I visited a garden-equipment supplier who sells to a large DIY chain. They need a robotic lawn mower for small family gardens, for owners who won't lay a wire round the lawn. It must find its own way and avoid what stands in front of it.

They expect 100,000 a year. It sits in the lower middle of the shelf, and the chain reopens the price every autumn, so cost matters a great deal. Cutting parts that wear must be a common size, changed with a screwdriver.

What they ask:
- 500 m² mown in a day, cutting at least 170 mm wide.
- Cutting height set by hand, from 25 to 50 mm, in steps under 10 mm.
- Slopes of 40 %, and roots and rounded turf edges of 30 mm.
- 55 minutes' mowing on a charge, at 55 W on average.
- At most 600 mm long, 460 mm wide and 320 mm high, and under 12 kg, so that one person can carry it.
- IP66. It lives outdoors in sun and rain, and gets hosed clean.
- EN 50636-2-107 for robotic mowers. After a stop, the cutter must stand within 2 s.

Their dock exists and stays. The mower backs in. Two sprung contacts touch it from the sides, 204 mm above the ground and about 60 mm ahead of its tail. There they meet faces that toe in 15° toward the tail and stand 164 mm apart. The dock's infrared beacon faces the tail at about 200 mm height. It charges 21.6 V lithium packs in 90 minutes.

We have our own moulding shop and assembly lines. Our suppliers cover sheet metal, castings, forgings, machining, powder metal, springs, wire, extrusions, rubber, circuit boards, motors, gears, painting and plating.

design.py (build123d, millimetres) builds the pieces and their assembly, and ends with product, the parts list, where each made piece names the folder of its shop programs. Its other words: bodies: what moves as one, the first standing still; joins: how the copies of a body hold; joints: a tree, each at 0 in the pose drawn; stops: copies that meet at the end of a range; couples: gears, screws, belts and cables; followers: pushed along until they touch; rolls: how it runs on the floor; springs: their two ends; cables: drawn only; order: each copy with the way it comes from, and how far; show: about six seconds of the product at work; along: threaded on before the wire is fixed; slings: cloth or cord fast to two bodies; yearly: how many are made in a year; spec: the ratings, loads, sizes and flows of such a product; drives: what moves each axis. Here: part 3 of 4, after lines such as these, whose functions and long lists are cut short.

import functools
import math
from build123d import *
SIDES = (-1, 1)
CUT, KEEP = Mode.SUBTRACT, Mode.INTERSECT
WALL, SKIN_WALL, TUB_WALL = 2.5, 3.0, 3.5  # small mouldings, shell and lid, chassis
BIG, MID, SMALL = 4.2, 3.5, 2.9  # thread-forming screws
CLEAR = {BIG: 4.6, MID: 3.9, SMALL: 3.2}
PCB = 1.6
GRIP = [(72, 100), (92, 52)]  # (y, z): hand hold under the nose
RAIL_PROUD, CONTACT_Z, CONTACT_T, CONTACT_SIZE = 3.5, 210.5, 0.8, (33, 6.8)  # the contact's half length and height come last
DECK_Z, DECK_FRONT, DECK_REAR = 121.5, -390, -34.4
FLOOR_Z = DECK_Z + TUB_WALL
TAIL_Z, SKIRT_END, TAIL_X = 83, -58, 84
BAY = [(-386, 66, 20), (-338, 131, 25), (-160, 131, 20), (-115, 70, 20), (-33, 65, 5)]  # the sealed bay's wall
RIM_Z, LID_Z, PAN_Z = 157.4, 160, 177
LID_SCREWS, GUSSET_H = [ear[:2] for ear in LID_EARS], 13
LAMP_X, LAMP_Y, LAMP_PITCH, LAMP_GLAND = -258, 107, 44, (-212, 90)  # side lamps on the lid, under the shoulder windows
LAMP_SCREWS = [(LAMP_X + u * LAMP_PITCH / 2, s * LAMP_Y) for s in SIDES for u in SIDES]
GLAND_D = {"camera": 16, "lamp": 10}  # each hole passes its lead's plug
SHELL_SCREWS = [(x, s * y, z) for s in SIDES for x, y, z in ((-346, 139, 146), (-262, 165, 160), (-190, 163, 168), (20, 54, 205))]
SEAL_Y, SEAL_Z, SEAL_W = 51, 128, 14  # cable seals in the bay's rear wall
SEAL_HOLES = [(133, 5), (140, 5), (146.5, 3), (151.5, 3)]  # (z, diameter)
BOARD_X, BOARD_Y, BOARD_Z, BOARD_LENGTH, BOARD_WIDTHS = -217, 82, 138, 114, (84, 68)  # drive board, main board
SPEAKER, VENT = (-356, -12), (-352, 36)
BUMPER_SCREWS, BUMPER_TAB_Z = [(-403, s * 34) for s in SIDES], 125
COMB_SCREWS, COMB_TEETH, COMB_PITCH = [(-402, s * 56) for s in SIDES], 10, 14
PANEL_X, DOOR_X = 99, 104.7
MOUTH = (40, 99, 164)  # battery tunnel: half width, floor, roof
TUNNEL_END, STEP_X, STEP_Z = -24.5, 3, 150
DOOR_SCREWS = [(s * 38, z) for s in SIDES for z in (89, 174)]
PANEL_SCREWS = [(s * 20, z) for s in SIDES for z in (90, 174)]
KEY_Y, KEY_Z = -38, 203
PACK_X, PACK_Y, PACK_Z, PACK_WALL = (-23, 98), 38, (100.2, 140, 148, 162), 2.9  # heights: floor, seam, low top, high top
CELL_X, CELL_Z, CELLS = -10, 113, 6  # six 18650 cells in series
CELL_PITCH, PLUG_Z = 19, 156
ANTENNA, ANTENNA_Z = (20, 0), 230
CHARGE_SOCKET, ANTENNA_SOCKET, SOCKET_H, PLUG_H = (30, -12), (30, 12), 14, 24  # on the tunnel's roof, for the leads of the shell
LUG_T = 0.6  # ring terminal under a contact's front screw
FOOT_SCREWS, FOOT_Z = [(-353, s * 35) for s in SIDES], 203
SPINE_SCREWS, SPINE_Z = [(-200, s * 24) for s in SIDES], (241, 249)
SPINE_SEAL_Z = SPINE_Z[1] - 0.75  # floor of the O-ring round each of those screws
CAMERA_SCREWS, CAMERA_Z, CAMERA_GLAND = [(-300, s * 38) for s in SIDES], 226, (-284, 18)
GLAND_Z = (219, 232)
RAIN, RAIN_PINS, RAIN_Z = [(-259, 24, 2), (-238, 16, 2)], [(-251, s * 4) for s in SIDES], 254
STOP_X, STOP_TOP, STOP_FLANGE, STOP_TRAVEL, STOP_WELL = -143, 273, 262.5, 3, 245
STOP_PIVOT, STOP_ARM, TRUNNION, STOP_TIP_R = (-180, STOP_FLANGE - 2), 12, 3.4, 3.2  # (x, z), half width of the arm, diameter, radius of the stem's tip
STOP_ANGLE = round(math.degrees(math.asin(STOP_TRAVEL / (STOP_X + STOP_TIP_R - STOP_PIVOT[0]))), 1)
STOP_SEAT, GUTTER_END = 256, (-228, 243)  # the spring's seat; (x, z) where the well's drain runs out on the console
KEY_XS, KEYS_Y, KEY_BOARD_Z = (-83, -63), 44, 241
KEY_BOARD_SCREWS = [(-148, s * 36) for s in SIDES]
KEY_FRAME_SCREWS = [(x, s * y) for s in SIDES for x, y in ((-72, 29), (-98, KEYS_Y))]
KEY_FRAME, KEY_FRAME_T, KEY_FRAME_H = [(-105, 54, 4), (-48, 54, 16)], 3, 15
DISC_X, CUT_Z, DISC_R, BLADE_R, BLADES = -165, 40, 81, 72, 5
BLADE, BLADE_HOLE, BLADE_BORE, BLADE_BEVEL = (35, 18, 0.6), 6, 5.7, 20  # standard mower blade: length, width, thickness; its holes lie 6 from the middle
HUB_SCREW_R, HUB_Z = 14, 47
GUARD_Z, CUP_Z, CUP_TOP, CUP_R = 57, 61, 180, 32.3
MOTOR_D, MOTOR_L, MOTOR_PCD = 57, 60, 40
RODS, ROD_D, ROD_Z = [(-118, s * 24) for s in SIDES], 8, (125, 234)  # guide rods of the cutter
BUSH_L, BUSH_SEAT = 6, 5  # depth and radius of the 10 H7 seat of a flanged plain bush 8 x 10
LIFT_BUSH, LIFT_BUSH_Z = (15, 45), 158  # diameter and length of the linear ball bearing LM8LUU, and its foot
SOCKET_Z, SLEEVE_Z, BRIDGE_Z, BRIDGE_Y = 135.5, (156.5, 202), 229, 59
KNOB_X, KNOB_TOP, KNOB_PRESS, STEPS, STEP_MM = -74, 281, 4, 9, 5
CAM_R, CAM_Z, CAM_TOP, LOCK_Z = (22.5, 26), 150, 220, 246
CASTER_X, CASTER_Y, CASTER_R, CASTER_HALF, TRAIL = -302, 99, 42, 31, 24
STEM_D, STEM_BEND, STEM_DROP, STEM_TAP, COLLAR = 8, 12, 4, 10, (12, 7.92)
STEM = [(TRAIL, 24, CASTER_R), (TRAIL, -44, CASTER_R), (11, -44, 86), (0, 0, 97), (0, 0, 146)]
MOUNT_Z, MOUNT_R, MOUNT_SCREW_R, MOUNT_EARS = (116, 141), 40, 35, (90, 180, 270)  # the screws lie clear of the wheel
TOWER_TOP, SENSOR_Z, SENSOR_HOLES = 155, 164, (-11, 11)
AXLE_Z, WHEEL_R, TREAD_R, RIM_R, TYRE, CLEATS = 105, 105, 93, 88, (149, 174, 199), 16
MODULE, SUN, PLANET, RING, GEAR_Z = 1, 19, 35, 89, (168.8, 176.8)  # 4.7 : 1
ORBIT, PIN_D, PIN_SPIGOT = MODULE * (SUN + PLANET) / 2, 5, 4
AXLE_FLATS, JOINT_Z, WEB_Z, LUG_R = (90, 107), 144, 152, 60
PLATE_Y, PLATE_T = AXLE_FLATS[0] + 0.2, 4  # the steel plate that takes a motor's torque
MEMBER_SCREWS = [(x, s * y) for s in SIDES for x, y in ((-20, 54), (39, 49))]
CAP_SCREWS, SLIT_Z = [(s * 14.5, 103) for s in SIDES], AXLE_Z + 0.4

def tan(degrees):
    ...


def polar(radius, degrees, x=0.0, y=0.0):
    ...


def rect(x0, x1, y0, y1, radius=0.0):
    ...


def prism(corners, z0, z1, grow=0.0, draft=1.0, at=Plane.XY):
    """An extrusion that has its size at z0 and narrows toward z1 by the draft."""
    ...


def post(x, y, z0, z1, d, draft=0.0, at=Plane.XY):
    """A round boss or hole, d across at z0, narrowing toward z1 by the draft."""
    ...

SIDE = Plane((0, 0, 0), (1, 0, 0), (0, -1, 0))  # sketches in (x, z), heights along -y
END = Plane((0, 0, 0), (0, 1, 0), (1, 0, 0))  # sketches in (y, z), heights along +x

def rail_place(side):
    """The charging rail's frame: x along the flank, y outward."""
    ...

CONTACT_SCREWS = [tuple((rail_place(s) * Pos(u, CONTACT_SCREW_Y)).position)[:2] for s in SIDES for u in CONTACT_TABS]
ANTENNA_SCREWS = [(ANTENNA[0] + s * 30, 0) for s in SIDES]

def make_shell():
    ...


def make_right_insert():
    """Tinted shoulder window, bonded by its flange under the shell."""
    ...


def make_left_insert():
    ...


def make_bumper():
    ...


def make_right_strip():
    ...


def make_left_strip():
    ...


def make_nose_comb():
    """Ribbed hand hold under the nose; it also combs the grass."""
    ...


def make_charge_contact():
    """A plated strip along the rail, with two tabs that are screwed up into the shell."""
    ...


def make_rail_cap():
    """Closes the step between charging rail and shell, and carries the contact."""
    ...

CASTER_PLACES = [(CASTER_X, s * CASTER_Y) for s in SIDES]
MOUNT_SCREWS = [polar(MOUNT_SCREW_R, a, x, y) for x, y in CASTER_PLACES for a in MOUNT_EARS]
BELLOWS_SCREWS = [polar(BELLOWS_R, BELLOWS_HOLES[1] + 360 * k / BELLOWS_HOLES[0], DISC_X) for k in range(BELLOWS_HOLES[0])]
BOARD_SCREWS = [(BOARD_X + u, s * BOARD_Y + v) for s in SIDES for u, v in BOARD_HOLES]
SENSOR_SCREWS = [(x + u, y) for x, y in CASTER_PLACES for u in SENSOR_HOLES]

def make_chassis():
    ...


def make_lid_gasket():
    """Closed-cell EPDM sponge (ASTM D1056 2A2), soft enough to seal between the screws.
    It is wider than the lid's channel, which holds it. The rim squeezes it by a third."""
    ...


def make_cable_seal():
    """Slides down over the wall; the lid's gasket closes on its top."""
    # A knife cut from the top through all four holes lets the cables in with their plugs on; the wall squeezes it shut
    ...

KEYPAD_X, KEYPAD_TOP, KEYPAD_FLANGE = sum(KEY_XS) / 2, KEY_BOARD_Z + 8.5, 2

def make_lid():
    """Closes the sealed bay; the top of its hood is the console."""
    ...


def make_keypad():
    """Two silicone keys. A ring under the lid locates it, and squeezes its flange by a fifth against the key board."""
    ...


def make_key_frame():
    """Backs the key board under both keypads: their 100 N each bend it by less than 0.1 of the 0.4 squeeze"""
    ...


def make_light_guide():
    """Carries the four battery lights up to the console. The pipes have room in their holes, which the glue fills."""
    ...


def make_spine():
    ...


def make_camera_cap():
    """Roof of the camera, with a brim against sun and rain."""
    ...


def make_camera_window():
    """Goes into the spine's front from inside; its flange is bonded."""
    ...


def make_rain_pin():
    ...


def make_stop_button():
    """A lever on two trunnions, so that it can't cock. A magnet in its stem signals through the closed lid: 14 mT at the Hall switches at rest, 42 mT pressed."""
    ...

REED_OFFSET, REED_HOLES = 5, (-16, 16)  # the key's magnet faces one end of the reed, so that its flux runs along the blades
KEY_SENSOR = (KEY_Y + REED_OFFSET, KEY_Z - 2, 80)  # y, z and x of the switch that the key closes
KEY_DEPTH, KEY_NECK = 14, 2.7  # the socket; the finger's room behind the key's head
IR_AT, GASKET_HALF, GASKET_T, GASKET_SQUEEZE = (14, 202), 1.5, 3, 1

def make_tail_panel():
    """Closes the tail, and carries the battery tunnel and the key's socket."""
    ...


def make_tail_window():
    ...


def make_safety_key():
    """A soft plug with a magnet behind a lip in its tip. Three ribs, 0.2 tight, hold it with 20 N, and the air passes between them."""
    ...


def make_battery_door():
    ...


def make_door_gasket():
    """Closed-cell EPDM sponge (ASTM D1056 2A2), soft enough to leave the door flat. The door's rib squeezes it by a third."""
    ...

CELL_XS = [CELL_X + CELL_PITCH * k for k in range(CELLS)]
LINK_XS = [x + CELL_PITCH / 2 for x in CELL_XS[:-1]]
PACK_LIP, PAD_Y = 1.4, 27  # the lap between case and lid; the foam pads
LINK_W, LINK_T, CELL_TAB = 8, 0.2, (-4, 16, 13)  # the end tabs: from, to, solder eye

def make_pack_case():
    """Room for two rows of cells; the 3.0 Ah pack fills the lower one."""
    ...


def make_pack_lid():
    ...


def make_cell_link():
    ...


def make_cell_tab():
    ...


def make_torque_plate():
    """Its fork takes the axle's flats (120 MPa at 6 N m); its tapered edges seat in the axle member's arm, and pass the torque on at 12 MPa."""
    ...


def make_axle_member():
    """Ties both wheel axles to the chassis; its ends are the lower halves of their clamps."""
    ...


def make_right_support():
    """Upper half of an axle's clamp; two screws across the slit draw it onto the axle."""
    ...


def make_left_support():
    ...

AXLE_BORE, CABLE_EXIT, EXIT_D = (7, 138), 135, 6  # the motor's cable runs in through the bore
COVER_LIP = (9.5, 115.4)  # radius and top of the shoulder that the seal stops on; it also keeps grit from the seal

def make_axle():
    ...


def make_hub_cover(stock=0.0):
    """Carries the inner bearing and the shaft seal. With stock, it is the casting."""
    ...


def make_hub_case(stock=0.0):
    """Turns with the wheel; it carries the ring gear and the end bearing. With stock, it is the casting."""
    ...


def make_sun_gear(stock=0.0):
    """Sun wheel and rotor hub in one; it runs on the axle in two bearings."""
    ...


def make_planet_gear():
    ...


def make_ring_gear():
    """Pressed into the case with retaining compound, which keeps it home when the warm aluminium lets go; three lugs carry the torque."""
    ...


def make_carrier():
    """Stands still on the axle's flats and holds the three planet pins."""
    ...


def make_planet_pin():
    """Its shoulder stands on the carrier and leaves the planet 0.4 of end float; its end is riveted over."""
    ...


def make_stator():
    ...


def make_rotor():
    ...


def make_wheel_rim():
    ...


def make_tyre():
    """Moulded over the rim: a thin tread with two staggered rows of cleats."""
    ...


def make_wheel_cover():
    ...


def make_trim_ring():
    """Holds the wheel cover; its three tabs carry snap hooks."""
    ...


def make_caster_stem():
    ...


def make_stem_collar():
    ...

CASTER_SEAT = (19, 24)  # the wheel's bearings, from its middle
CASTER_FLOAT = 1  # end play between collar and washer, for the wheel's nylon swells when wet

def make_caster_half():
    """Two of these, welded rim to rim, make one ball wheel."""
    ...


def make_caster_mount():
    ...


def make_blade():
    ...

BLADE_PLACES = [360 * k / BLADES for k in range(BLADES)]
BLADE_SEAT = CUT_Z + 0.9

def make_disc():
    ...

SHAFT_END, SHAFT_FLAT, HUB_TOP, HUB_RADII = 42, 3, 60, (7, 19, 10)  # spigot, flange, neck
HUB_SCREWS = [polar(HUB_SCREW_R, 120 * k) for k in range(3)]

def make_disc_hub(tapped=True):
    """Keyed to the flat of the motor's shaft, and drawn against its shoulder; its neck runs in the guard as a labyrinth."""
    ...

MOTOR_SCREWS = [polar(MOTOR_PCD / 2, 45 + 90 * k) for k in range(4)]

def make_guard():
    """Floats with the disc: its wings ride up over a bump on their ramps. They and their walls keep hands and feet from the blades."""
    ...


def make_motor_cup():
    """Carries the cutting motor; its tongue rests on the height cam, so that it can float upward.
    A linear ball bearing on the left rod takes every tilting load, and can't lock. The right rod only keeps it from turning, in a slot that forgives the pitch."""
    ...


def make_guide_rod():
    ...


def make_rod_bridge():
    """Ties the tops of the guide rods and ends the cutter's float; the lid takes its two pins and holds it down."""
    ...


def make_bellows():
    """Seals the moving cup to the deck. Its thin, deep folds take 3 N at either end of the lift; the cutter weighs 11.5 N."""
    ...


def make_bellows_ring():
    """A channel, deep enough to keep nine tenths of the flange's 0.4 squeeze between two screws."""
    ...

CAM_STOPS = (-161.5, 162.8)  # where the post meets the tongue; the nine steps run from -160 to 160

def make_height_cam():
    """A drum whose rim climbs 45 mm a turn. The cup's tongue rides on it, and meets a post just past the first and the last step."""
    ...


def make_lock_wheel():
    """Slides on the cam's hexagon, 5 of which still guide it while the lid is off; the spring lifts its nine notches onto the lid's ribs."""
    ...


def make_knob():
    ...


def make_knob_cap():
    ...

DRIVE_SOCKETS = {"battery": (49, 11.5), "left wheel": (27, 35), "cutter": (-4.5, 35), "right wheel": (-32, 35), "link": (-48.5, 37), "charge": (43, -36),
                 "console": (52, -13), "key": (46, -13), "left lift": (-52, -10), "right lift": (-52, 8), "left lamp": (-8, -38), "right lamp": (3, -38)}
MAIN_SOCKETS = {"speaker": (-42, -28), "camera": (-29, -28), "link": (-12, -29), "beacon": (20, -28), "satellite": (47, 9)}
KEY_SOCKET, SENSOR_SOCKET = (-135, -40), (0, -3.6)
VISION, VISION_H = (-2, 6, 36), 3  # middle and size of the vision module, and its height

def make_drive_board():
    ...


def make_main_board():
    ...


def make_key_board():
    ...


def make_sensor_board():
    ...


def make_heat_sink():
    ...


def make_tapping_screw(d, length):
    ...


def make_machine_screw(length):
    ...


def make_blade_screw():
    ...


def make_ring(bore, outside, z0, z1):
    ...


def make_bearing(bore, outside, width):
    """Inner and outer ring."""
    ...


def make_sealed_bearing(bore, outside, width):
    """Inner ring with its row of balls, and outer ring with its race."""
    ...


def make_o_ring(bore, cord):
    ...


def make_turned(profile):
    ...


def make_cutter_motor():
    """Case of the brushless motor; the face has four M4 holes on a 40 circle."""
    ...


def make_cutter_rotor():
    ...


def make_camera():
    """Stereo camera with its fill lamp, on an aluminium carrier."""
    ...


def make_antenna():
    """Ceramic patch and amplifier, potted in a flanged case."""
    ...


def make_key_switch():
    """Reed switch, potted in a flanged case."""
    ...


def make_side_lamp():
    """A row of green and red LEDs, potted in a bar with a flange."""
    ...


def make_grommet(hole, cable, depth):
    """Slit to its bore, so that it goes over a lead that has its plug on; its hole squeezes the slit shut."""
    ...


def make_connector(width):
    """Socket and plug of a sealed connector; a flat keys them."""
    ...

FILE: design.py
def make_contact_lug():
    with BuildPart() as lug:
        add([post(0, 0, 0, -LUG_T, 6), prism(rect(-9, 0, -1.6, 1.6), 0, -LUG_T, draft=0), prism(rect(-9, -4.5, -1.6, 1.6), 0, -3, draft=0)])
        add(post(0, 0, 0, -LUG_T, CLEAR[SMALL]), mode=CUT)
    return lug.part


def make_block(x0, x1, y0, y1, z0, z1, radius=0.5):
    with BuildPart() as block:
        add(prism(rect(x0, x1, y0, y1, radius), z0, z1, draft=0))
    return block.part


# ---------------------------------------------------------------- assembly
def down(x, y, z):
    """A screw driven downward, its head bearing at z."""
    return Location((x, y, z))


def up(x, y, z):
    return Location((x, y, z), (180, 0, 0))


def forward(x, y, z):
    return Location((x, y, z), (0, 90, 0))


def rearward(x, y, z):
    return Location((x, y, z), (0, -90, 0))


HUBS = [Location((0, 0, AXLE_Z), (0, 0, turn)) * SIDE.location for turn in (0, 180)]  # left, right
CASTERS = [Location((x, y, 0)) for x, y in CASTER_PLACES]
BALLS = [c * Location((TRAIL, 0, CASTER_R)) * SIDE.location for c in CASTERS]
FLIP = Rot(180, 0, 0)
CUTTER, KNOB = Location((DISC_X, 0, 0)), Location((KNOB_X, 0, 0))
CELL_Y = 32.5
CELL_PLACES = [Location((x, CELL_Y * (-1) ** k, CELL_Z), (90 * (-1) ** k, 0, 0)) for k, x in enumerate(CELL_XS)]
ROOF_Z = MOUTH[2] + WALL - (PANEL_X - 1 - CHARGE_SOCKET[0]) * tan(0.5)  # top of the battery tunnel, under the two sockets
CHARGE_PLACE, ANTENNA_PLACE = (Location((*p, ROOF_Z), (0, -0.5, 0)) for p in (CHARGE_SOCKET, ANTENNA_SOCKET))
LUG_SCREWS = [min(p for p in CONTACT_SCREWS if p[1] * s > 0) for s in SIDES]
KNOB_SPRING, STOP_SPRING = (21, 1.6, LOCK_Z - 3 - CAM_TOP), (14, 1, STOP_TOP - 2 - STOP_SEAT)  # outside, wire, fitted length


def make_spring(outside, wire, length):
    return make_ring(outside - 2 * wire, outside, 0, length)


if __name__ == "__main__":
    here = Location()
    big, mid, long_mid, small, long_small = (make_tapping_screw(*size) for size in ((BIG, 16), (MID, 13), (MID, 16), (SMALL, 9.5), (SMALL, 13)))
    short_m4, m4, long_m4 = (make_machine_screw(length) for length in (8, 10, 12))
    washer = make_ring(4.3, 9, 0, 0.8)
    axle, hub_cover, hub_case, stator, rotor = make_axle(), make_hub_cover(), make_hub_case(), make_stator(), make_rotor()
    sun, planet, ring_gear, carrier, planet_pin = make_sun_gear(), make_planet_gear(), make_ring_gear(), make_carrier(), make_planet_pin()
    hub_seal, hub_o_ring = make_ring(14.7, 26.2, COVER_LIP[1], COVER_LIP[1] + 5), make_o_ring(102, 1.5)
    lead_grommet, axle_plug = make_turned([(2.25, 4), (3.15, 4), (3.15, 9.5), (4, 9.5), (4, 10.5), (2.25, 10.5)]), make_ring(5, 7.4, 84, 92)
    b6002, b6800, b608, b688 = make_bearing(15, 32, 9), make_bearing(10, 19, 5), make_bearing(8, 22, 7), make_sealed_bearing(8, 16, 5)
    rim, tyre, wheel_cover, trim_ring = make_wheel_rim(), make_tyre(), make_wheel_cover(), make_trim_ring()
    stem, collar, half, mount = make_caster_stem(), make_stem_collar(), make_caster_half(), make_caster_mount()
    bush = make_turned([(4.09, -1), (7.5, -1), (7.5, 0), (5.025, 0), (5.025, BUSH_L - 0.5), (4.09, BUSH_L - 0.5)])  # its seat closes the bore to 8.14
    pot_magnet, magnet = make_turned([(0, -7), (2, -7), (2, 0), (6, 0), (6, 4.5), (0, 4.5)]), make_turned([(0, 0), (3, 0), (3, 3), (0, 3)])
    blade, blade_screw, insert = make_blade(), make_blade_screw(), make_ring(4, 5, -6, 0)
    rod, rail_cap, spine_o_ring = make_guide_rod(), make_rail_cap(), make_o_ring(3.5, 1)
    wheel_grommet = make_turned([(2.5, 65.5), (10.5, 65.5), (10.5, 67.5), (9.2, 67.5), (9.2, 77.5), (8.2, 78.5), (2.5, 78.5)])
    cell_pad = make_block(CELL_XS[0] - 5.5, CELL_XS[-1] + 5.5, -3, 3, CELL_Z + 9.1, CELL_Z + 11.1)
    contact, cable_seal, keypad, rain_pin, sensor_board = make_charge_contact(), make_cable_seal(), make_keypad(), make_rain_pin(), make_sensor_board()
    cell = make_turned([(0, 0), (8.8, 0), (9.2, 0.5), (9.2, 63.3), (8.8, 63.8), (3.3, 63.8), (3.3, 65), (0, 65)])
    link, tab, cell_ring = make_cell_link(), make_cell_tab(), make_ring(8, 17.6, 63.8, 64.1)
    torque_plate, lug, lamp, lamp_grommet = make_torque_plate(), make_contact_lug(), make_side_lamp(), make_grommet(GLAND_D["lamp"], 3, 5)
    (charge_socket, charge_plug), (antenna_socket, antenna_plug) = make_connector(11), make_connector(9)
    key_place = Location((PANEL_X, KEY_Y, KEY_SENSOR[1])) * END.location
    vision_place = Location((BOARD_X + VISION[0], BOARD_Y + VISION[1], BOARD_Z + PCB))
    assembly = Compound(children=[
        here * make_chassis(),  # Chassis-1
        here * make_shell(),  # Shell-1
        here * make_left_insert(),  # Left insert-1
        here * make_right_insert(),  # Right insert-1
        *[up(x, y, z - 1.2 * WALL) * big for x, y, z in SHELL_SCREWS],  # Shell screw
        here * make_bumper(),  # Bumper-1
        *[down(x, y, BUMPER_TAB_Z + 3) * mid for x, y in BUMPER_SCREWS],  # Bumper screw
        here * make_left_strip(),  # Left strip-1
        here * make_right_strip(),  # Right strip-1
        here * make_nose_comb(),  # Nose comb-1
        *[up(x, y, GRIP[0][1] - 3) * mid for x, y in COMB_SCREWS],  # Comb screw
        *[rail_place(s) * rail_cap for s in SIDES],  # Rail cap
        *[rail_place(s) * contact for s in SIDES],  # Charge contact
        *[Location((*p, CONTACT_Z - CONTACT_T), (0, 0, s * 20)) * lug for p, s in zip(LUG_SCREWS, SIDES)],  # Contact lug
        *[up(*p, CONTACT_Z - CONTACT_T - LUG_T * (p in LUG_SCREWS)) * small for p in CONTACT_SCREWS],  # Contact screw
        CHARGE_PLACE * charge_socket,  # Charge socket-1
        CHARGE_PLACE * charge_plug,  # Charge plug-1
        ANTENNA_PLACE * antenna_socket,  # Antenna socket-1
        ANTENNA_PLACE * antenna_plug,  # Antenna plug-1
        Location((*ANTENNA, ANTENNA_Z)) * make_antenna(),  # Satellite antenna-1
        *[up(x, y, ANTENNA_Z - PCB) * small for x, y in ANTENNA_SCREWS],  # Antenna screw
        here * make_lid(),  # Lid-1
        up(0, 0, LID_Z) * make_lid_gasket(),  # Lid gasket-1
        *[down(x, y, LID_Z + WALL) * big for x, y in LID_SCREWS],  # Lid screw
        *[Location((BAY[-1][0], s * SEAL_Y, 0)) * cable_seal for s in SIDES],  # Cable seal
        Location((BAY[-1][0], SEAL_Y, SEAL_HOLES[1][0])) * END.location * make_ring(1.3, 5.3, -3, 3),  # Coax sleeve-1
        Location((*SPEAKER, FLOOR_Z)) * make_turned([(0, 1.5), (16, 1.5), (16, 0), (18, 0), (18, 4), (10, 6), (10, 10), (0, 10)]),  # Speaker-1
        Location((*VENT, FLOOR_Z)) * make_turned([(0, 0), (6, 0), (6, 0.4), (0, 0.4)]),  # Vent membrane-1
        Location((BOARD_X, -BOARD_Y, BOARD_Z)) * make_drive_board(),  # Drive board-1
        Location((BOARD_X, BOARD_Y, BOARD_Z)) * make_main_board(),  # Main board-1
        vision_place * make_block(-VISION[2] / 2, VISION[2] / 2, -VISION[2] / 2, VISION[2] / 2, 0, VISION_H),  # Vision module-1
        vision_place * Pos(0, 0, VISION_H) * make_heat_sink(),  # Heat sink-1
        *[down(x, y, BOARD_Z + PCB) * small for x, y in BOARD_SCREWS],  # Board screw
        Location((0, 0, KEY_BOARD_Z - PCB)) * make_key_board(),  # Key board-1
        *[up(x, y, KEY_BOARD_Z - PCB) * small for x, y in KEY_BOARD_SCREWS],  # Key board screw
        here * make_key_frame(),  # Key frame-1
        *[up(x, y, KEY_BOARD_Z - PCB - KEY_FRAME_T) * long_small for x, y in KEY_FRAME_SCREWS],  # Key frame screw
        *[Location((LAMP_X, s * LAMP_Y, PAN_Z), (0, 0, turn)) * lamp for s, turn in zip(SIDES, (180, 0))],  # Side lamp
        *[down(x, y, PAN_Z + PCB) * small for x, y in LAMP_SCREWS],  # Lamp screw
        *[Location((LAMP_GLAND[0], s * LAMP_GLAND[1], PAN_Z)) * lamp_grommet for s in SIDES],  # Lamp grommet
        *[c * Pos(0, 0, SENSOR_Z) * Rot(0, 0, turn) * sensor_board for c, turn in zip(CASTERS, (180, 0))],  # Sensor board
        Location((KEY_SENSOR[2], *KEY_SENSOR[:2])) * END.location * FLIP * make_key_switch(),  # Key switch-1
        *[down(x, y, SENSOR_Z + PCB) * small for x, y in SENSOR_SCREWS],  # Sensor screw
        *[rearward(KEY_SENSOR[2] - PCB, KEY_SENSOR[0] + u, KEY_SENSOR[1]) * small for u in REED_HOLES],  # Sensor screw
        *[Location((KEYPAD_X, s * KEYS_Y, 0)) * keypad for s in SIDES],  # Keypad
        here * make_light_guide(),  # Light guide-1
        *[Location((x, y, (SPINE_SEAL_Z + SPINE_Z[1]) / 2)) * spine_o_ring for x, y in SPINE_SCREWS],  # Spine O-ring
        here * make_spine(),  # Spine-1
        *[down(x, y, FOOT_Z + 2.3) * mid for x, y in FOOT_SCREWS],  # Foot screw
        *[up(x, y, SPINE_Z[0]) * long_mid for x, y in SPINE_SCREWS],  # Spine screw
        here * make_camera_cap(),  # Camera cap-1
        here * make_camera_window(),  # Camera window-1
        here * make_camera(),  # Stereo camera-1
        *[down(x, y, CAMERA_Z + 1.5) * small for x, y in CAMERA_SCREWS],  # Camera screw
        Location((*CAMERA_GLAND, GLAND_Z[1])) * make_grommet(GLAND_D["camera"], 4, 10),  # Camera grommet-1
        *[Location((x, y, RAIN_Z)) * rain_pin for x, y in RAIN_PINS],  # Rain pin
        here * make_stop_button(),  # Stop button-1
        Location((STOP_X, 0, STOP_WELL + STOP_TRAVEL)) * make_turned([(0, 0), (2.5, 0), (2.5, 2), (0, 2)]),  # Stop magnet-1
        Location((STOP_X, 0, STOP_SEAT)) * make_spring(*STOP_SPRING),  # Stop spring-1
        KNOB * make_height_cam(),  # Height cam-1
        KNOB * make_lock_wheel(),  # Lock wheel-1
        KNOB * Pos(0, 0, CAM_TOP) * make_spring(*KNOB_SPRING),  # Knob spring-1
        KNOB * make_ring(13.7, 22.2, 255, 259),  # Knob seal-1
        KNOB * make_knob(),  # Knob-1
        KNOB * Pos(0, 0, 272.2) * small,  # Knob screw-1
        KNOB * make_knob_cap(),  # Knob cap-1
        *[Location((x, y, ROD_Z[0])) * rod for x, y in RODS],  # Guide rod
        Location((*RODS[0], LIFT_BUSH_Z)) * make_ring(ROD_D + 0.03, LIFT_BUSH[0], 0, LIFT_BUSH[1]),  # Lift bush-1
        Location((RODS[0][0], 0, BRIDGE_Z)) * make_rod_bridge(),  # Rod bridge-1
        CUTTER * make_motor_cup(),  # Motor cup-1
        CUTTER * Pos(0, 0, CUP_Z + 3 - 0.575) * make_o_ring(48, 1.5),  # Motor O-ring-1
        CUTTER * make_cutter_motor(),  # Cutter motor-1
        CUTTER * make_cutter_rotor(),  # Cutter rotor-1
        CUTTER * make_bellows(),  # Bellows-1
        CUTTER * make_bellows_ring(),  # Bellows ring-1
        *[up(x, y, DECK_Z - 4.4) * mid for x, y in BELLOWS_SCREWS],  # Bellows screw
        CUTTER * make_guard(),  # Guard-1
        *[CUTTER * up(x, y, GUARD_Z) * long_m4 for x, y in MOTOR_SCREWS],  # Motor screw
        CUTTER * make_disc_hub(),  # Disc hub-1
        CUTTER * up(0, 0, SHAFT_END - 0.5) * make_ring(4.3, 12, 0, 1),  # Spindle washer-1
        CUTTER * up(0, 0, SHAFT_END - 1.5) * m4,  # Spindle screw-1
        CUTTER * make_disc(),  # Disc-1
        *[CUTTER * up(x, y, HUB_Z - 3) * short_m4 for x, y in HUB_SCREWS],  # Disc screw
        *[CUTTER * up(*polar(BLADE_R, a), BLADE_SEAT) * insert for a in BLADE_PLACES],  # Blade insert
        *[CUTTER * Rot(0, 0, a) * Pos(BLADE_R + BLADE_HOLE, 0, CUT_Z) * blade for a in BLADE_PLACES],  # Blade
        *[CUTTER * up(*polar(BLADE_R, a), BLADE_SEAT - 1) * blade_screw for a in BLADE_PLACES],  # Blade screw
        *[c * mount for c in CASTERS],  # Caster mount
        *[up(x, y, DECK_Z - 3) * mid for x, y in MOUNT_SCREWS],  # Mount screw
        *[c * place * bush for c in CASTERS for place in (Pos(0, 0, MOUNT_Z[0]), up(0, 0, MOUNT_Z[1]))],  # Stem bush
        *[c * stem for c in CASTERS],  # Caster stem
        *[place * collar for c, b in zip(CASTERS, BALLS) for place in (c * up(0, 0, MOUNT_Z[0] - 1), b * up(0, 0, CASTER_SEAT[1] + CASTER_FLOAT + 6))],  # Stem collar
        *[c * Pos(STEM[-1]) * pot_magnet for c in CASTERS],  # Lift magnet
        *[b * turn * half for b in BALLS for turn in (here, FLIP)],  # Caster half
        *[b * turn * Pos(0, 0, CASTER_SEAT[0]) * b688[0] for b in BALLS for turn in (here, FLIP)],  # Caster bearing inner
        *[b * turn * Pos(0, 0, CASTER_SEAT[0]) * b688[1] for b in BALLS for turn in (here, FLIP)],  # Caster bearing outer
        *[b * up(0, 0, -CASTER_SEAT[1]) * washer for b in BALLS],  # Caster washer
        *[b * up(0, 0, -CASTER_SEAT[1] - 0.8) * short_m4 for b in BALLS],  # Caster screw
        here * make_axle_member(),  # Axle member-1
        *[up(x, y, TAIL_Z - 3) * big for x, y in MEMBER_SCREWS],  # Member screw
        *[h * Pos(0, 0, PLATE_Y) * torque_plate for h in HUBS],  # Torque plate
        here * make_left_support(),  # Left support-1
        here * make_right_support(),  # Right support-1
        *[up(x, s * y, AXLE_Z - 3.5) * big for s in SIDES for x, y in CAP_SCREWS],  # Clamp screw
        *[h * wheel_grommet for h in HUBS],  # Wheel grommet
        *[h * axle for h in HUBS],  # Axle
        *[h * Pos(0, 0, CABLE_EXIT) * END.location * lead_grommet for h in HUBS],  # Lead grommet
        *[h * axle_plug for h in HUBS],  # Axle plug
        *[h * stator for h in HUBS],  # Stator
        *[h * rotor for h in HUBS],  # Rotor
        *[h * sun for h in HUBS],  # Sun gear
        *[h * Pos(0, 0, z) * b6800[0] for h in HUBS for z in (154, 159)],  # Rotor bearing inner
        *[h * Pos(0, 0, z) * b6800[1] for h in HUBS for z in (154, 159)],  # Rotor bearing outer
        *[h * carrier for h in HUBS],  # Carrier

        *[h * Pos(*polar(ORBIT, a), GEAR_Z[0]) * Rot(0, 0, a * (1 + SUN / PLANET)) * planet for h in HUBS for a in (0, 120, 240)],  # Planet gear
        *[h * up(*polar(ORBIT, a), GEAR_Z[0] - 0.2) * planet_pin for h in HUBS for a in (0, 120, 240)],  # Planet pin
        *[h * ring_gear for h in HUBS],  # Ring gear
        *[h * hub_case for h in HUBS],  # Hub case
        *[h * hub_cover for h in HUBS],  # Hub cover
        *[h * Pos(0, 0, 121) * b6002[0] for h in HUBS],  # Hub bearing inner
        *[h * Pos(0, 0, 121) * b6002[1] for h in HUBS],  # Hub bearing outer
        *[h * Pos(0, 0, 183) * b608[0] for h in HUBS],  # End bearing inner
        *[h * Pos(0, 0, 183) * b608[1] for h in HUBS],  # End bearing outer
        *[h * hub_seal for h in HUBS],  # Hub seal
        *[h * Pos(0, 0, JOINT_Z + 0.6) * hub_o_ring for h in HUBS],  # Hub O-ring
        *[h * up(*polar(LUG_R, 45 + 90 * k), JOINT_Z - 3) * m4 for h in HUBS for k in range(4)],  # Hub screw
        *[h * rim for h in HUBS],  # Wheel rim
        *[h * tyre for h in HUBS],  # Tyre
        *[h * down(*polar(LUG_R, 90 * k), WEB_Z + 3) * m4 for h in HUBS for k in range(4)],  # Wheel screw
        *[h * wheel_cover for h in HUBS],  # Wheel cover
        *[h * trim_ring for h in HUBS],  # Trim ring
        here * make_tail_panel(),  # Tail panel-1
        *[forward(PANEL_X, y, z) * mid for y, z in PANEL_SCREWS],  # Panel screw
        here * make_tail_window(),  # Tail window-1
        END.location * make_block(IR_AT[0] - 8, IR_AT[0] + 8, IR_AT[1] - 6, IR_AT[1] + 6, PANEL_X - WALL - 7, PANEL_X - WALL),  # Beacon receiver-1
        key_place * make_safety_key(),  # Safety key-1
        key_place * Pos(0, 0, 0.6 - KEY_DEPTH) * magnet,  # Key magnet-1
        END.location * make_block(-8, 8, PLUG_Z - 3, PLUG_Z + 3, STEP_X - 10, STEP_X, 1),  # Battery socket-1
        here * make_pack_case(),  # Pack case-1
        here * make_pack_lid(),  # Pack lid-1
        *[place * cell for place in CELL_PLACES],  # Cell
        *[place * cell_ring for place in CELL_PLACES],  # Cell ring
        *[Location((x, -CELL_Y * (-1) ** k, CELL_Z), (90 * (-1) ** k, 0, 0)) * link for k, x in enumerate(LINK_XS)],  # Cell link
        *[Location((x, CELL_Y + 0.2, CELL_Z)) * SIDE.location * tab for x in (CELL_XS[0], CELL_XS[-1])],  # Cell tab
        *[Location((0, s * PAD_Y, 0)) * cell_pad for s in SIDES],  # Cell pad
        here * make_block(28, 88, -20, 20, PACK_Z[3] - PACK_WALL - 5, PACK_Z[3] - PACK_WALL),  # Protection board-1
        END.location * make_block(-8, 8, PLUG_Z - 3, PLUG_Z + 3, STEP_X, STEP_X + 11, 1),  # Battery plug-1
        Location((PANEL_X - 0.8, 0, 0)) * END.location * make_door_gasket(),  # Door gasket-1
        here * make_battery_door(),  # Battery door-1
        *[forward(PANEL_X + 2.4, y, z) * mid for y, z in DOOR_SCREWS],  # Door screw
    ])


# ---------------------------------------------------------------- product
def some(name, *numbers):
    return [f"{name}-{n}" for n in numbers]


def every(name, count, first=1):
    return some(name, *range(first, first + count))


def made(name, material, finish, **more):
    return {name: {"folder": name.lower().replace(" ", "_"), "material": material, "finish": finish, **more}}


def bought(names, what, finish="stainless steel", **more):
    return {name: {"bought": what, "finish": finish, **more} for name in names.split(", ")}


def m4_thread(a, b, male=False):
    return {"male": male, "d": 4, "pitch": 0.7, "from": list(a), "to": list(b)}


def put(copies, way=None, travel=30):
    return {"put": [copies] if isinstance(copies, str) else copies, **({"from": list(way), "travel": travel} if way else {})}


def group(name, *steps):
    return {"group": name, "steps": list(steps)}


def hinge(name, on, moves, at, axis, **more):
    return {"name": name, "type": "hinge", "on": on, "moves": moves, "at": list(at), "axis": list(axis), **more}


def bearing(name, n):
    return [f"{name} inner-{n}", f"{name} outer-{n}"]


ABOVE, BELOW, AHEAD, BEHIND, LEFT, RIGHT = (0, 0, 1), (0, 0, -1), (-1, 0, 0), (1, 0, 0), (0, -1, 0), (0, 1, 0)
HANDS = (("left", 1, -1), ("right", 2, 1))  # name, number of its copies, side
BLACK, GREY, SMOKE = "#1c1d20 plastic", "#3b3d42 plastic", "#2c3a46 plastic"


def hub_motor_steps(hand, n, s):
    out, inward, pair, three = (0, s, 0), (0, -s, 0), (2 * n - 1, 2 * n), range(3 * n - 2, 3 * n + 1)
    return [group(f"{hand} rotor", put(f"Sun gear-{n}"), put(f"Rotor-{n}", out), *(put(bearing("Rotor bearing", k), inward, 25) for k in pair[::-1])),
            group(f"{hand} planets", put(f"Carrier-{n}"), put(some("Planet gear", *three), inward, 15), put(some("Planet pin", *three), inward, 20)),
            group(f"{hand} cover", put(f"Hub cover-{n}"), put(f"Hub seal-{n}", out, 40), put(bearing("Hub bearing", n), out), put(f"Hub O-ring-{n}", out, 10)),
            group(f"{hand} case", put(f"Hub case-{n}"), put(bearing("End bearing", n), inward, 50), put(f"Ring gear-{n}", inward, 40)),
            group(f"{hand} motor", put(f"Axle-{n}"), put(f"Lead grommet-{n}", (-s, 0, 0), 10), put(f"Axle plug-{n}", inward, 10), put(f"Stator-{n}", out, 55),
                  put(f"@{hand} rotor", out, 55), put(f"@{hand} planets", out), put(f"@{hand} cover", inward, 70),
                  put(f"@{hand} case", out, 55), put(every("Hub screw", 4, 4 * n - 3), inward))]


def wheel_steps(hand, n, s):
    out = (0, s, 0)
    return [group(f"{hand} wheel", put(f"Wheel rim-{n}"), {"put": [f"Tyre-{n}"], "in_place": "poured"}), put(f"@{hand} wheel", out, 50),
            put(every("Wheel screw", 4, 4 * n - 3), out, 60), put(f"Wheel cover-{n}", out, 15), put(f"Trim ring-{n}", out)]


def caster_steps(hand, n, _):
    a, b = 2 * n - 1, 2 * n
    return [group(f"{hand} ball", put(f"Caster half-{a}"), put(f"Caster half-{b}", RIGHT, 10), put(bearing("Caster bearing", a), LEFT, 15),
                  put(bearing("Caster bearing", b), RIGHT, 15)),
            group(f"{hand} mount", put(f"Caster mount-{n}"), put(f"Stem bush-{a}", BELOW, 10), put(f"Stem bush-{b}", ABOVE, 10)),
            group(f"{hand} caster", put(f"Caster stem-{n}"), put(f"Stem collar-{a}", ABOVE, 40), put(f"Stem collar-{b}", RIGHT, 60), put(f"@{hand} ball", RIGHT, 60),
                  put(f"Caster washer-{n}", RIGHT, 10), put(f"Caster screw-{n}", RIGHT, 20), put(f"@{hand} mount", ABOVE, 35), put(f"Lift magnet-{n}", ABOVE, 10)),
            put(f"@{hand} caster", BELOW, 110), put(every("Mount screw", 3, 3 * n - 2), BELOW, 130)]


bodies = {"chassis": ["Chassis-1"],
          "cutter": ["Motor cup-1", "Motor O-ring-1", "Cutter motor-1", "Guard-1", *every("Motor screw", 4), "Lift bush-1", "Bellows-1"],
          "disc": ["Disc-1", "Disc hub-1", "Cutter rotor-1", "Spindle washer-1", "Spindle screw-1", *every("Disc screw", 3), *every("Blade insert", BLADES),
                   *every("Blade screw", BLADES)],
          **{f"blade {k}": [f"Blade-{k}"] for k in range(1, BLADES + 1)},
          "cam": ["Height cam-1"], "knob": ["Lock wheel-1", "Knob-1", "Knob screw-1", "Knob cap-1"],
          "stop button": ["Stop button-1", "Stop magnet-1"], "safety key": ["Safety key-1", "Key magnet-1"]}
joints = [hinge("height", "chassis", "cam", (KNOB_X, 0, CAM_Z), BELOW, range=list(CAM_STOPS), after={"knob press": -KNOB_PRESS}, holds_by=["Lock wheel-1", "Lid-1"]),
          {"name": "knob press", "type": "slide", "on": "cam", "moves": "knob", "at": [KNOB_X, 0, LOCK_Z], "axis": list(ABOVE), "range": [-KNOB_PRESS, 0]},
          {"name": "lift", "type": "slide", "on": "chassis", "moves": "cutter", "at": [*RODS[0], sum(SLEEVE_Z) / 2], "axis": list(ABOVE),
           "range": [SOCKET_Z - SLEEVE_Z[0], BRIDGE_Z - LIFT_BUSH_Z - LIFT_BUSH[1]]},
          hinge("disc", "cutter", "disc", (DISC_X, 0, HUB_Z), ABOVE),
          *(hinge(f"blade {k}", "disc", f"blade {k}", (*polar(BLADE_R, a, DISC_X), CUT_Z), ABOVE) for k, a in enumerate(BLADE_PLACES, 1)),
          hinge("stop", "chassis", "stop button", (STOP_PIVOT[0], 0, STOP_PIVOT[1]), RIGHT, range=[0, STOP_ANGLE]),
          {"name": "safety key", "type": "slide", "on": "chassis", "moves": "safety key", "at": [PANEL_X, KEY_Y, KEY_SENSOR[1]], "axis": list(BEHIND), "range": [0, 16],
           "comes_out": True, "holds_by": ["Safety key-1", "Tail panel-1"]}]
# Plastics that "weld" are welded by ultrasound, and the cells' strips are spot-welded. The blades' inserts are knurled and melted in.
#   The vision module is reflowed onto the main board, and its heat sink is bonded with a heat-conducting adhesive
joins = [["Left insert-1", "Shell-1", "glue"], ["Right insert-1", "Shell-1", "glue"], ["Bumper-1", "Chassis-1", "snap"], ["Left strip-1", "Chassis-1", "glue"],
         ["Right strip-1", "Chassis-1", "glue"],
         ["Vision module-1", "Main board-1", "solder"], ["Heat sink-1", "Vision module-1", "glue"], ["Speaker-1", "Chassis-1", "glue"],
         ["Vent membrane-1", "Chassis-1", "glue"], ["Light guide-1", "Lid-1", "glue"], ["Knob seal-1", "Lid-1", "press"],
         ["Camera grommet-1", "Lid-1", "press"], ["Coax sleeve-1", "Cable seal-2", "press"], ["Camera window-1", "Spine-1", "glue"], ["Camera cap-1", "Spine-1", "glue"],
         *([p, "Spine-1", "glue"] for p in every("Rain pin", 2)),
         ["Stop magnet-1", "Stop button-1", "glue"], ["Key magnet-1", "Safety key-1", "press"], ["Knob cap-1", "Knob-1", "glue"],
         ["Tail window-1", "Tail panel-1", "glue"], ["Beacon receiver-1", "Tail panel-1", "glue"], ["Battery socket-1", "Tail panel-1", "glue"],
         ["Battery plug-1", "Pack lid-1", "glue"], ["Protection board-1", "Pack lid-1", "glue"], ["Pack lid-1", "Pack case-1", "weld"],
         *([f"Cell link-{k}", f"Cell-{k + j}", "weld"] for k in range(1, CELLS) for j in (0, 1)), ["Cell tab-1", "Cell-1", "weld"],
         ["Cell tab-2", f"Cell-{CELLS}", "weld"],
         *([g, "Chassis-1", "press"] for g in every("Wheel grommet", 2)), *([p, "Cell-1", "glue"] for p in every("Cell pad", 2)),
         ["Lid gasket-1", "Lid-1", "press"], *([g, "Lid-1", "press"] for g in every("Lamp grommet", 2)),
         *([f"{name} socket-1", "Tail panel-1", "glue"] for name in ("Charge", "Antenna")), *([f"Cell ring-{k}", f"Cell-{k}", "glue"] for k in range(1, CELLS + 1)),
         ["Lift bush-1", "Motor cup-1", "press"], *([r, other, "press"] for r in every("Guide rod", 2) for other in ("Chassis-1", "Rod bridge-1")),
         *([i, "Disc-1", "press"] for i in every("Blade insert", BLADES))]
couples = []
for hand, n, s in HANDS:
    pair, three, hub = (2 * n - 1, 2 * n), range(3 * n - 2, 3 * n + 1), HUBS[n - 1]
    bodies[f"{hand} wheel"] = [*(f"{p}-{n}" for p in ("Hub case", "Hub cover", "Ring gear", "Hub bearing outer", "End bearing outer", "Hub seal", "Hub O-ring",
            "Wheel rim", "Tyre", "Wheel cover", "Trim ring")),
                               *every("Hub screw", 4, 4 * n - 3), *every("Wheel screw", 4, 4 * n - 3)]
    bodies[f"{hand} rotor"] = [f"Rotor-{n}", f"Sun gear-{n}", *some("Rotor bearing outer", *pair)]
    bodies[f"{hand} stem"] = [*(f"{p}-{n}" for p in ("Caster stem", "Lift magnet", "Caster washer", "Caster screw")), *some("Stem collar", *pair),
                              *some("Caster bearing inner", *pair)]
    bodies[f"{hand} caster"] = [*some("Caster half", *pair), *some("Caster bearing outer", *pair)]
    joints += [hinge(f"{hand} wheel", "chassis", f"{hand} wheel", (0, s * TYRE[1], AXLE_Z), LEFT),
               hinge(f"{hand} rotor", "chassis", f"{hand} rotor", (0, s * 159, AXLE_Z), LEFT),
               # A caster swivels on the ground; only its drop, which the lift sensor sees, needs the mower lifted
               {"name": f"{hand} swivel", "type": "turn-slide", "on": "chassis", "moves": f"{hand} stem", "at": [CASTER_X, s * CASTER_Y, DECK_Z], "axis": list(ABOVE),
                "range": {"slide": [-STEM_DROP, 0], "turn": [-180, 180]}, "lifted": True},
               hinge(f"{hand} caster", f"{hand} stem", f"{hand} caster", (CASTER_X + TRAIL, s * CASTER_Y, CASTER_R), LEFT)]
    for j, k in enumerate(three):
        bodies[f"planet {k}"] = [f"Planet gear-{k}"]
        joints.append(hinge(f"planet {k}", "chassis", f"planet {k}", (hub * Pos(*polar(ORBIT, 120 * j), sum(GEAR_Z) / 2)).position, LEFT))
        couples.append({"follows": f"planet {k}", "drive": f"{hand} wheel", "ratio": RING / PLANET, "between": [f"Planet gear-{k}", f"Ring gear-{n}"]})
        joins.append([f"Planet pin-{k}", f"Carrier-{n}", "stake"])
    couples.append({"follows": f"{hand} rotor", "drive": f"planet {three[0]}", "ratio": -PLANET / SUN, "between": [f"Sun gear-{n}", f"Planet gear-{three[0]}"]})
    joins += [[f"{a}-{n}", f"{b}-{n}", how] for a, b, how in (
        ("Lead grommet", "Axle", "press"), ("Axle plug", "Axle", "press"), ("Stator", "Axle", "press"), ("Carrier", "Axle", "press"), ("Rotor", "Sun gear", "press"),
        ("Ring gear", "Hub case", "press"), ("End bearing outer", "Hub case", "press"), ("Hub bearing outer", "Hub cover", "press"), ("Hub seal", "Hub cover", "press"),
        ("Ring gear", "Hub case", "glue"), ("Tyre", "Wheel rim", "overmould"), ("Trim ring", "Wheel rim", "snap"))]
    joins += [[f"{a}-{k}", f"{b}-{n}", how] for k in pair for a, b, how in (
        ("Rotor bearing inner", "Axle", "glue"), ("Rotor bearing outer", "Sun gear", "glue"), ("Stem bush", "Caster mount", "press"),
        ("Stem collar", "Caster stem", "press"))]
    joins.append(["Axle member-1", f"Axle-{n}", "clamp"])
    joins += [*([f"Caster bearing outer-{k}", f"Caster half-{k}", "press"] for k in pair), [*some("Caster half", *pair), "weld"]]

order = [
    put("Chassis-1"), put("Left strip-1", LEFT, 15), put("Right strip-1", RIGHT, 15), put("Bumper-1", AHEAD, 110), put(every("Bumper screw", 2), ABOVE),
    put("Nose comb-1", BELOW, 50), put(every("Comb screw", 2), BELOW, 50), put(["Speaker-1", "Vent membrane-1", *every("Cable seal", 2)], ABOVE, 100),
         put("Coax sleeve-1", BEHIND, 10),
    put("Height cam-1", ABOVE, 100),
    put(every("Guide rod", 2), ABOVE, 90),
    group("cutter", put("Motor cup-1"), put("Motor O-ring-1", ABOVE, 125), put(["Cutter motor-1", "Cutter rotor-1", "Lift bush-1"], ABOVE, 165)),
    put("@cutter", ABOVE, 200), put("Rod bridge-1", ABOVE, 10), put("Bellows-1", BELOW, 90), put("Bellows ring-1", BELOW, 90),
    put(every("Bellows screw", len(BELLOWS_SCREWS)), BELOW, 90),
    put("Guard-1", BELOW), put(every("Motor screw", 4), BELOW),
    *(step for hand in HANDS for step in hub_motor_steps(*hand)),
    group("rear axle", put("Axle member-1"), put(every("Torque plate", 2), ABOVE, 40), put("@left motor", ABOVE, 40), put("@right motor", ABOVE, 40),
          put(["Left support-1", "Right support-1"], ABOVE, 40), put(every("Clamp screw", 4), BELOW, 50)),
    put("@rear axle", BELOW, 125), put(every("Member screw", 4), BELOW, 40), put("Wheel grommet-1", RIGHT, 14), put("Wheel grommet-2", LEFT, 14),
    *(step for hand in HANDS for step in caster_steps(*hand)),
    group("main board", put("Main board-1"), put("Vision module-1", ABOVE, 10), put("Heat sink-1", ABOVE, 10)),
    put("@main board", ABOVE, 80), put(["Drive board-1", *every("Sensor board", 2)], ABOVE, 80), put([*every("Board screw", 8), *every("Sensor screw", 4)], ABOVE, 80),
    group("tail", put("Tail panel-1"), put(["Battery socket-1", "Beacon receiver-1", "Key switch-1"], AHEAD, 20), put(some("Sensor screw", 5, 6), AHEAD, 20),
          put("Tail window-1", BEHIND, 10)),
    put("@tail", BEHIND, 135), put(every("Panel screw", 4), BEHIND, 20), put(["Charge socket-1", "Antenna socket-1"], ABOVE, 60),
    put("Knob spring-1", ABOVE, 25), put("Lock wheel-1", ABOVE, 25),
    group("stop button", put("Stop button-1"), put("Stop magnet-1", BELOW, 10)),
    group("spine", put("Spine-1"), put(every("Rain pin", 2), ABOVE, 12), {"put": ["Camera window-1"], "path": [[8, 0, 0], [0, 0, -50]]}),
    group("lid", put("Lid-1"), put("Lid gasket-1", BELOW, 10), put([*every("Keypad", 2), "Light guide-1"], BELOW, 105), put("Key board-1", BELOW, 95),
          put(every("Key board screw", 2), BELOW, 100), put("Key frame-1", BELOW, 95), put(every("Key frame screw", 4), BELOW, 100),
          put(["Stereo camera-1", *every("Side lamp", 2), "Stop spring-1", *every("Spine O-ring", 2)], ABOVE, 45),
          put([*every("Camera screw", 2), *every("Lamp screw", 4)], ABOVE, 20), put(["Camera grommet-1", *every("Lamp grommet", 2)], ABOVE, 20),
          put("@stop button", ABOVE),
          put("@spine", ABOVE, 90), put(every("Foot screw", 2), ABOVE), put(every("Spine screw", 2), BELOW, 105), put("Camera cap-1", ABOVE, 20)),
    put("@lid", ABOVE, 125), put(every("Lid screw", 12), ABOVE, 40),
    put("Knob seal-1", ABOVE, 20), put("Knob-1", ABOVE, 15), put("Knob screw-1", ABOVE, 20), put("Knob cap-1", ABOVE, 10),
    group("shell", put("Shell-1"), put(["Left insert-1", "Right insert-1", "Satellite antenna-1", *every("Rail cap", 2)], BELOW, 110),
          put(every("Charge contact", 2), BELOW, 40), put(every("Contact lug", 2), BELOW, 40),
          put([*every("Antenna screw", 2), *every("Contact screw", 4)], BELOW, 40)),
    put(["Charge plug-1", "Antenna plug-1"], ABOVE, 20), put("@shell", ABOVE, 160), put(every("Shell screw", 8), BELOW, 160),
    *(step for hand in HANDS for step in wheel_steps(*hand)),
    put("Disc hub-1", BELOW), put("Spindle washer-1", BELOW, 10), put("Spindle screw-1", BELOW, 15),
    group("disc", put("Disc-1"), put(every("Blade insert", BLADES), BELOW, 12), put(every("Blade", BLADES), BELOW, 10), put(every("Blade screw", BLADES), BELOW, 12)),
    put("@disc", BELOW), put(every("Disc screw", 3), BELOW, 20),
    *(group(f"cell {k}", put(f"Cell-{k}"), put(f"Cell ring-{k}", (0, (-1) ** k, 0), 10)) for k in range(1, CELLS + 1)),
    group("cells", put("@cell 1"), *(step for k in range(1, CELLS) for step in (put(f"Cell link-{k}", (0, (-1) ** k, 0), 10), put(f"@cell {k + 1}", (0, -(-1) ** k, 0), 70))),
          put(every("Cell tab", 2), RIGHT, 10), put(every("Cell pad", 2), ABOVE, 10)),
    group("pack lid", put("Pack lid-1"), put("Protection board-1", BELOW, 45), put("Battery plug-1", AHEAD, 15)),
    group("pack", put("Pack case-1"), put("@cells", ABOVE, 45), put("@pack lid", ABOVE)),
    put("@pack", BEHIND, 130), put("Door gasket-1", BEHIND, 10), put("Battery door-1", BEHIND, 15), put(every("Door screw", 4), BEHIND, 20),
    group("key", put("Safety key-1"), put("Key magnet-1", AHEAD, 10)), put("@key", BEHIND, 20)]


def cable(d, *points, finish="black rubber"):
    """Points: (place, direction), on the chassis unless a body is named first."""
    return {"d": d, "finish": finish, "through": [[p[0] if len(p) == 3 else "chassis", list(p[-2]), list(p[-1])] for p in points]}


def plug(side, sockets, name, height):
    """The top of a socket on the drive board (side -1) or the main board."""
    x, y = sockets[name]
    return BOARD_X + x, side * BOARD_Y + y, BOARD_Z + PCB + height


def drive_plug(name, height=6):
    return plug(-1, DRIVE_SOCKETS, name, height), BELOW


def main_plug(name, height=6):
    return plug(1, MAIN_SOCKETS, name, height), BELOW


def through_seal(side, hole):
    return [((BAY[-1][0] + x, side * SEAL_Y, SEAL_HOLES[hole][0]), AHEAD) for x in (4, -4)]


def from_hub(s):
    inward = (0, -s, 0)
    return [((0, s * 124, AXLE_Z), inward), ((0, s * 66, AXLE_Z), inward), ((-8, s * 48, 121), (-0.6, 0, 1)), *through_seal(s, 0)]


def from_contact(s):
    """From a contact's terminal, in a loop that lets the shell be lifted, to the plug."""
    x, y = LUG_SCREWS[s > 0]
    start = (*polar(-9, s * 20, x, y), CONTACT_Z - CONTACT_T - 1.5), (*polar(-1, s * 20), 0)
    loop = [((-14, s * 48, 204), (0, -s, -0.3)), ((16, s * 34, 192), (1, 0, -0.4)), ((56, s * 32, 174), BEHIND), ((72, s * 20, 184), (0, -s * 0.6, 1)),
            ((54, CHARGE_SOCKET[1] + s * 3, 211), AHEAD)]
    return [start, *loop, ((CHARGE_SOCKET[0], CHARGE_SOCKET[1] + s * 2, ROOF_Z + PLUG_H), BELOW)]


def from_lamp(s):
    x, y = LAMP_GLAND[0], s * LAMP_GLAND[1]
    return [((x - 20, s * (LAMP_Y + 4), PAN_Z + 4), (0, -s, 0.5)), ((x - 10, s * (LAMP_Y - 12), PAN_Z + 13), (1, -s * 0.5, 0)), ((x, y, PAN_Z + 2), BELOW),
            ((x, y, PAN_Z - 6), BELOW)]


# Rails: the pack gives 21.6 V (25.2 V full), 2.5 A on average, 9.2 A at rated load and 16.7 A at peak, through its 20 A protection board and plug, three contacts
#   a pole in J1 (21 A) and the drive board's 20 A fuse. The dock charges it through the two contacts, a 5 A fuse and a diode. The drive board makes 5 V (3 A)
#   for main board and lamps, and 3.3 V (0.3 A) for its logic and all Hall sensors; the main board makes 3.3 V (0.6 A) for radios, satellite receiver,
#   gyroscope and beacon receiver.
# On and off: the power key or the dock starts the 5 V converter, and the controller holds it on. When it lets go, both rails fall, the motor bridges
#   sleep, and the pack gives under 0.1 mA.
# Drive board: left wheel U6 and J5, right wheel U4 and J3 (1.7 A, 3.4 A peak, on 8 A drivers); cutter U5, U8, U9 and J4 (80 % efficient: 5.2 A, 9.3 A peak, on
#   46 A half bridges and two contacts a phase). Each motor's cable holds its phases and Hall sensors, the cutter's also its thermistor, by which the controller
#   slows the mower in long grass. Battery and thermistor J1, charging leads J2, link to the main board J6, key board J7, lift sensors J8 and J9,
#   key switch J10, side lamps J11 and J12.
# Stop: the button has two channels in J7. One tells the controller. The other, and the reed switch that the safety key closes, shut gates in all nine PWM lines
#   without it, which takes the supply off the windings and shorts them. So does the controller when the mower is lifted or tilted, and until a key is pressed.
#   Shorted, the disc (25 J) stands within 0.8 s, at 31 A at most; the wheels brake with 6 A at most, and creep down 20 degrees at under 0.1 m/s.
#   There are no friction brakes or fans. The bumper is a fixed soft band: a collision shows in the wheels' current and in the gyroscope.
# Main board: link J1, camera with its lamp and the rain pins J2, speaker J3, beacon receiver J4, satellite antenna J5.
# All that is electric outside the sealed bay is potted. The shell's leads end in two sealed plugs on the battery tunnel; they and the lid's leads have loops,
#   so that shell and lid can be lifted off and unplugged.
TAB_Z, PLUG_BACK, BMS_Z = CELL_Z + CELL_TAB[2], STEP_X + 11, PACK_Z[3] - PACK_WALL - 5
cables = [
    cable(5, *from_hub(-1), ((-125, -48, 150), (-1, 0, 0.6)), ((-172, -47, 172), AHEAD), drive_plug("left wheel", 10)),
    cable(5, *from_hub(1), ((-125, 44, 136), AHEAD), ((-195, 40, 140), (-1, -0.1, 0.2)), ((-240, 4, 160), (-0.3, -1, 0.4)), ((-249, -29, 172), LEFT),
          drive_plug("right wheel", 10)),
    *(cable(2, ((hub * Pos(0, v, 123)).position, (0, s, 0)), ((hub * Pos(0, v, 128.5)).position, (0, s, 0)),
            ((hub * Pos(6.5, v, CABLE_EXIT)).position, (-s, 0, 0)), ((hub * Pos(16, v, CABLE_EXIT)).position, (-s, 0, 0)), ((hub * Pos(23, v, 142)).position, (0, s, 0)),
            finish=colour)
      for hub, s in zip(HUBS, SIDES) for v, colour in ((-1.05, "yellow plastic"), (1.05, "blue plastic"))),
    cable(6, ("cutter", (DISC_X - 17, -8, CUP_Z + 3 + MOTOR_L), ABOVE), ("cutter", (DISC_X - 17, -8, CUP_TOP + 4), ABOVE), ("cutter", (-203, -28, 213), (-0.7, -0.7, 0)),
          ((-223.5, -51, 178), BELOW), drive_plug("cutter", 10)),
    cable(5, ((STEP_X - 6, -8, PLUG_Z), LEFT), ((STEP_X - 6, -30, PLUG_Z + 2), (-0.1, -0.7, -0.1)), *through_seal(-1, 1), ((-112, -54, 156), (-1, 0, 0.3)),
          ((-150, -64, 175), (-1, -0.3, -0.2)), drive_plug("battery", 12.8)),
    cable(3, *from_contact(-1)), cable(3, *from_contact(1), finish="red plastic"),
    cable(3, ((CHARGE_SOCKET[0] - 11, CHARGE_SOCKET[1] - 2, ROOF_Z + 2.5), AHEAD), ((-10, -36, 163), (-0.5, -0.7, -0.6)), *through_seal(-1, 2), ((-105, -50, 164), AHEAD),
          ((-140, -76, 162), (-0.6, -1, 0)), ((-168, -110, 161), (-0.6, -1, -0.3)), drive_plug("charge", 9)),
    cable(3, ((CHARGE_SOCKET[0] - 11, CHARGE_SOCKET[1] + 2, ROOF_Z + 2.5), AHEAD), ((-8, 30, 166), (-0.3, 1, -0.4)), *through_seal(1, 2), ((-54, 40, 166), (0, -0.7, 1)),
          ((-52, 0, 191), LEFT), ((-76, -46, 180), (-1, -0.3, 0)), ((-125, -56, 172), (-1, -0.3, -0.2)), ((-169, -108, 165), (-0.6, -1, -0.3)), drive_plug("charge", 9),
          finish="red plastic"),
    cable(3, ((KEY_SENSOR[2] - 6, *KEY_SENSOR[:2]), AHEAD), ((40, -41, 192), (-1, 0, -0.4)), ((6, -43, 177), (-1, 0, -0.7)), *through_seal(-1, 3),
          ((-105, -44, 170), AHEAD),
          ((-150, -72, 169), (-1, -1.2, 0)), drive_plug("key")),
    cable(3, ((PANEL_X - WALL - 7, *IR_AT), AHEAD), ((20, 44, 180), (-1, 0.2, -0.6)), *through_seal(1, 3), ((-120, 52, 156), AHEAD), ((-184, 54, 160), AHEAD),
          main_plug("beacon")),
    cable(2.5, ((ANTENNA[0] - 8, -8, ANTENNA_Z - 5), BELOW), ((-8, -20, 208), (-1, 0, -0.3)), ((-24, 4, 204), RIGHT), ((2, 27, 212), (1, 0.2, 0.2)),
          ((50, 36, 218), BEHIND), ((70, 23, 219), LEFT), ((48, 10, 218), AHEAD), ((*ANTENNA_SOCKET, ROOF_Z + PLUG_H), BELOW), finish="grey plastic"),
    cable(1.37, ((ANTENNA_SOCKET[0] - 9, ANTENNA_SOCKET[1], ROOF_Z + 2.5), AHEAD), ((2, 34, 171), (-0.5, 1, -0.1)), ((-12, 50, 152), (-0.4, 0.1, -1)), *through_seal(1, 1),
          ((-118, 58, 146), (-1, 0.3, 0)), ((-157, 84, 153), (-1, 0.6, 0)), main_plug("satellite", 1.3), finish="grey plastic"),
    cable(3, *from_lamp(-1), ((-226, -76, 155), (-0.6, 1, 0)), ((-225, -20, 196), (0, 1, 0.4)), ((-258, -14, 200), (-0.6, -1, 0)), ((-246, -84, 164), (0.4, -1, 0)),
          ((-228, -110, 160), (0.3, -1, 0)), drive_plug("left lamp")),
    cable(3, *from_lamp(1), ((-211, 68, 162), (0, -1, 0.1)), ((-212, 10, 200), LEFT), ((-206, -76, 164), (0, -1, -0.2)), ((-213, -110, 160), LEFT), drive_plug("right lamp")),
    cable(3.5, ((*KEY_SOCKET, KEY_BOARD_Z - PCB - 6), BELOW), ((-150, -18, 217), (-0.3, 1, 0)), ((-195, 44, 222), AHEAD), ((-250, 0, 222), LEFT),
          ((-205, -56, 214), (1, 0, -0.4)),
          ((-152, -56, 186), (0.2, -0.3, -1)), ((-158, -80, 169), (-0.4, -1, 0)), drive_plug("console")),
    cable(4, (plug(-1, DRIVE_SOCKETS, "link", 6), ABOVE), ((-262, -24, 184), RIGHT), ((-234, 36, 184), RIGHT), main_plug("link"), finish="grey plastic"),
    cable(4, ((-313, CAMERA_GLAND[1], 236), (1, 0, 0.7)), ((-297, CAMERA_GLAND[1], 247), BEHIND), ((*CAMERA_GLAND, GLAND_Z[1] + 1.5), BELOW),
          ((*CAMERA_GLAND, GLAND_Z[0] - 2), BELOW), ((-300, -8, 196), (-0.6, -0.8, -0.2)), ((-338, 6, 186), RIGHT), ((-305, 42, 190), BEHIND), ((-250, 50, 170), (0.2, 0.2, -1)), main_plug("camera")),
    *(cable(1.2, ((x, y, RAIN_Z - 6), BELOW), ((x - 6, y, RAIN_Z - 11), AHEAD), ((-313, y, 236), AHEAD), finish="white plastic") for x, y in RAIN_PINS),
    cable(2, ((SPEAKER[0] + 6, SPEAKER[1], FLOOR_Z + 10), ABOVE), ((-330, 0, 156), (1, 0.6, 0)), ((-270, 48, 158), (1, 0.6, 0)), main_plug("speaker"),
          finish="red plastic"),
    cable(3, ((CASTER_X, 10 - CASTER_Y, SENSOR_Z + PCB + 2.4), RIGHT), ((-290, -76, 166), (1, 0, -0.2)), ((-274, -86, 158), (0.6, -0.8, -0.5)), drive_plug("left lift")),
    cable(3, ((CASTER_X, CASTER_Y - 10, SENSOR_Z + PCB + 2.4), LEFT), ((-288, 0, 150), LEFT), ((-274, -60, 158), (0.4, -1, 0)), drive_plug("right lift")),
    # In the pack: both power leads, a sense lead from each link, the thermistor on a cell, and the three leads to the plug
    *(cable(2.2, ((x, CELL_Y + 0.1, TAB_Z), ABOVE), ((notch, PAD_Y, 135), ((notch - x) / 20, -1, 0)), ((end, 8, BMS_Z), ABOVE), finish=colour)
      for x, notch, end, colour in ((CELL_XS[0], LINK_XS[0], 32, "black plastic"), (CELL_XS[-1], LINK_XS[-1], 84, "red plastic"))),
    *(cable(1.2, ((x, s * (CELL_Y + 0.1), CELL_Z + LINK_W / 2), ABOVE), ((x, s * PAD_Y, 130), (0, -s, 0.2)), ((40 + 9 * k, s * 12, BMS_Z), ABOVE), finish="white plastic")
      for k, (x, s) in enumerate(zip(LINK_XS, SIDES * 3))),
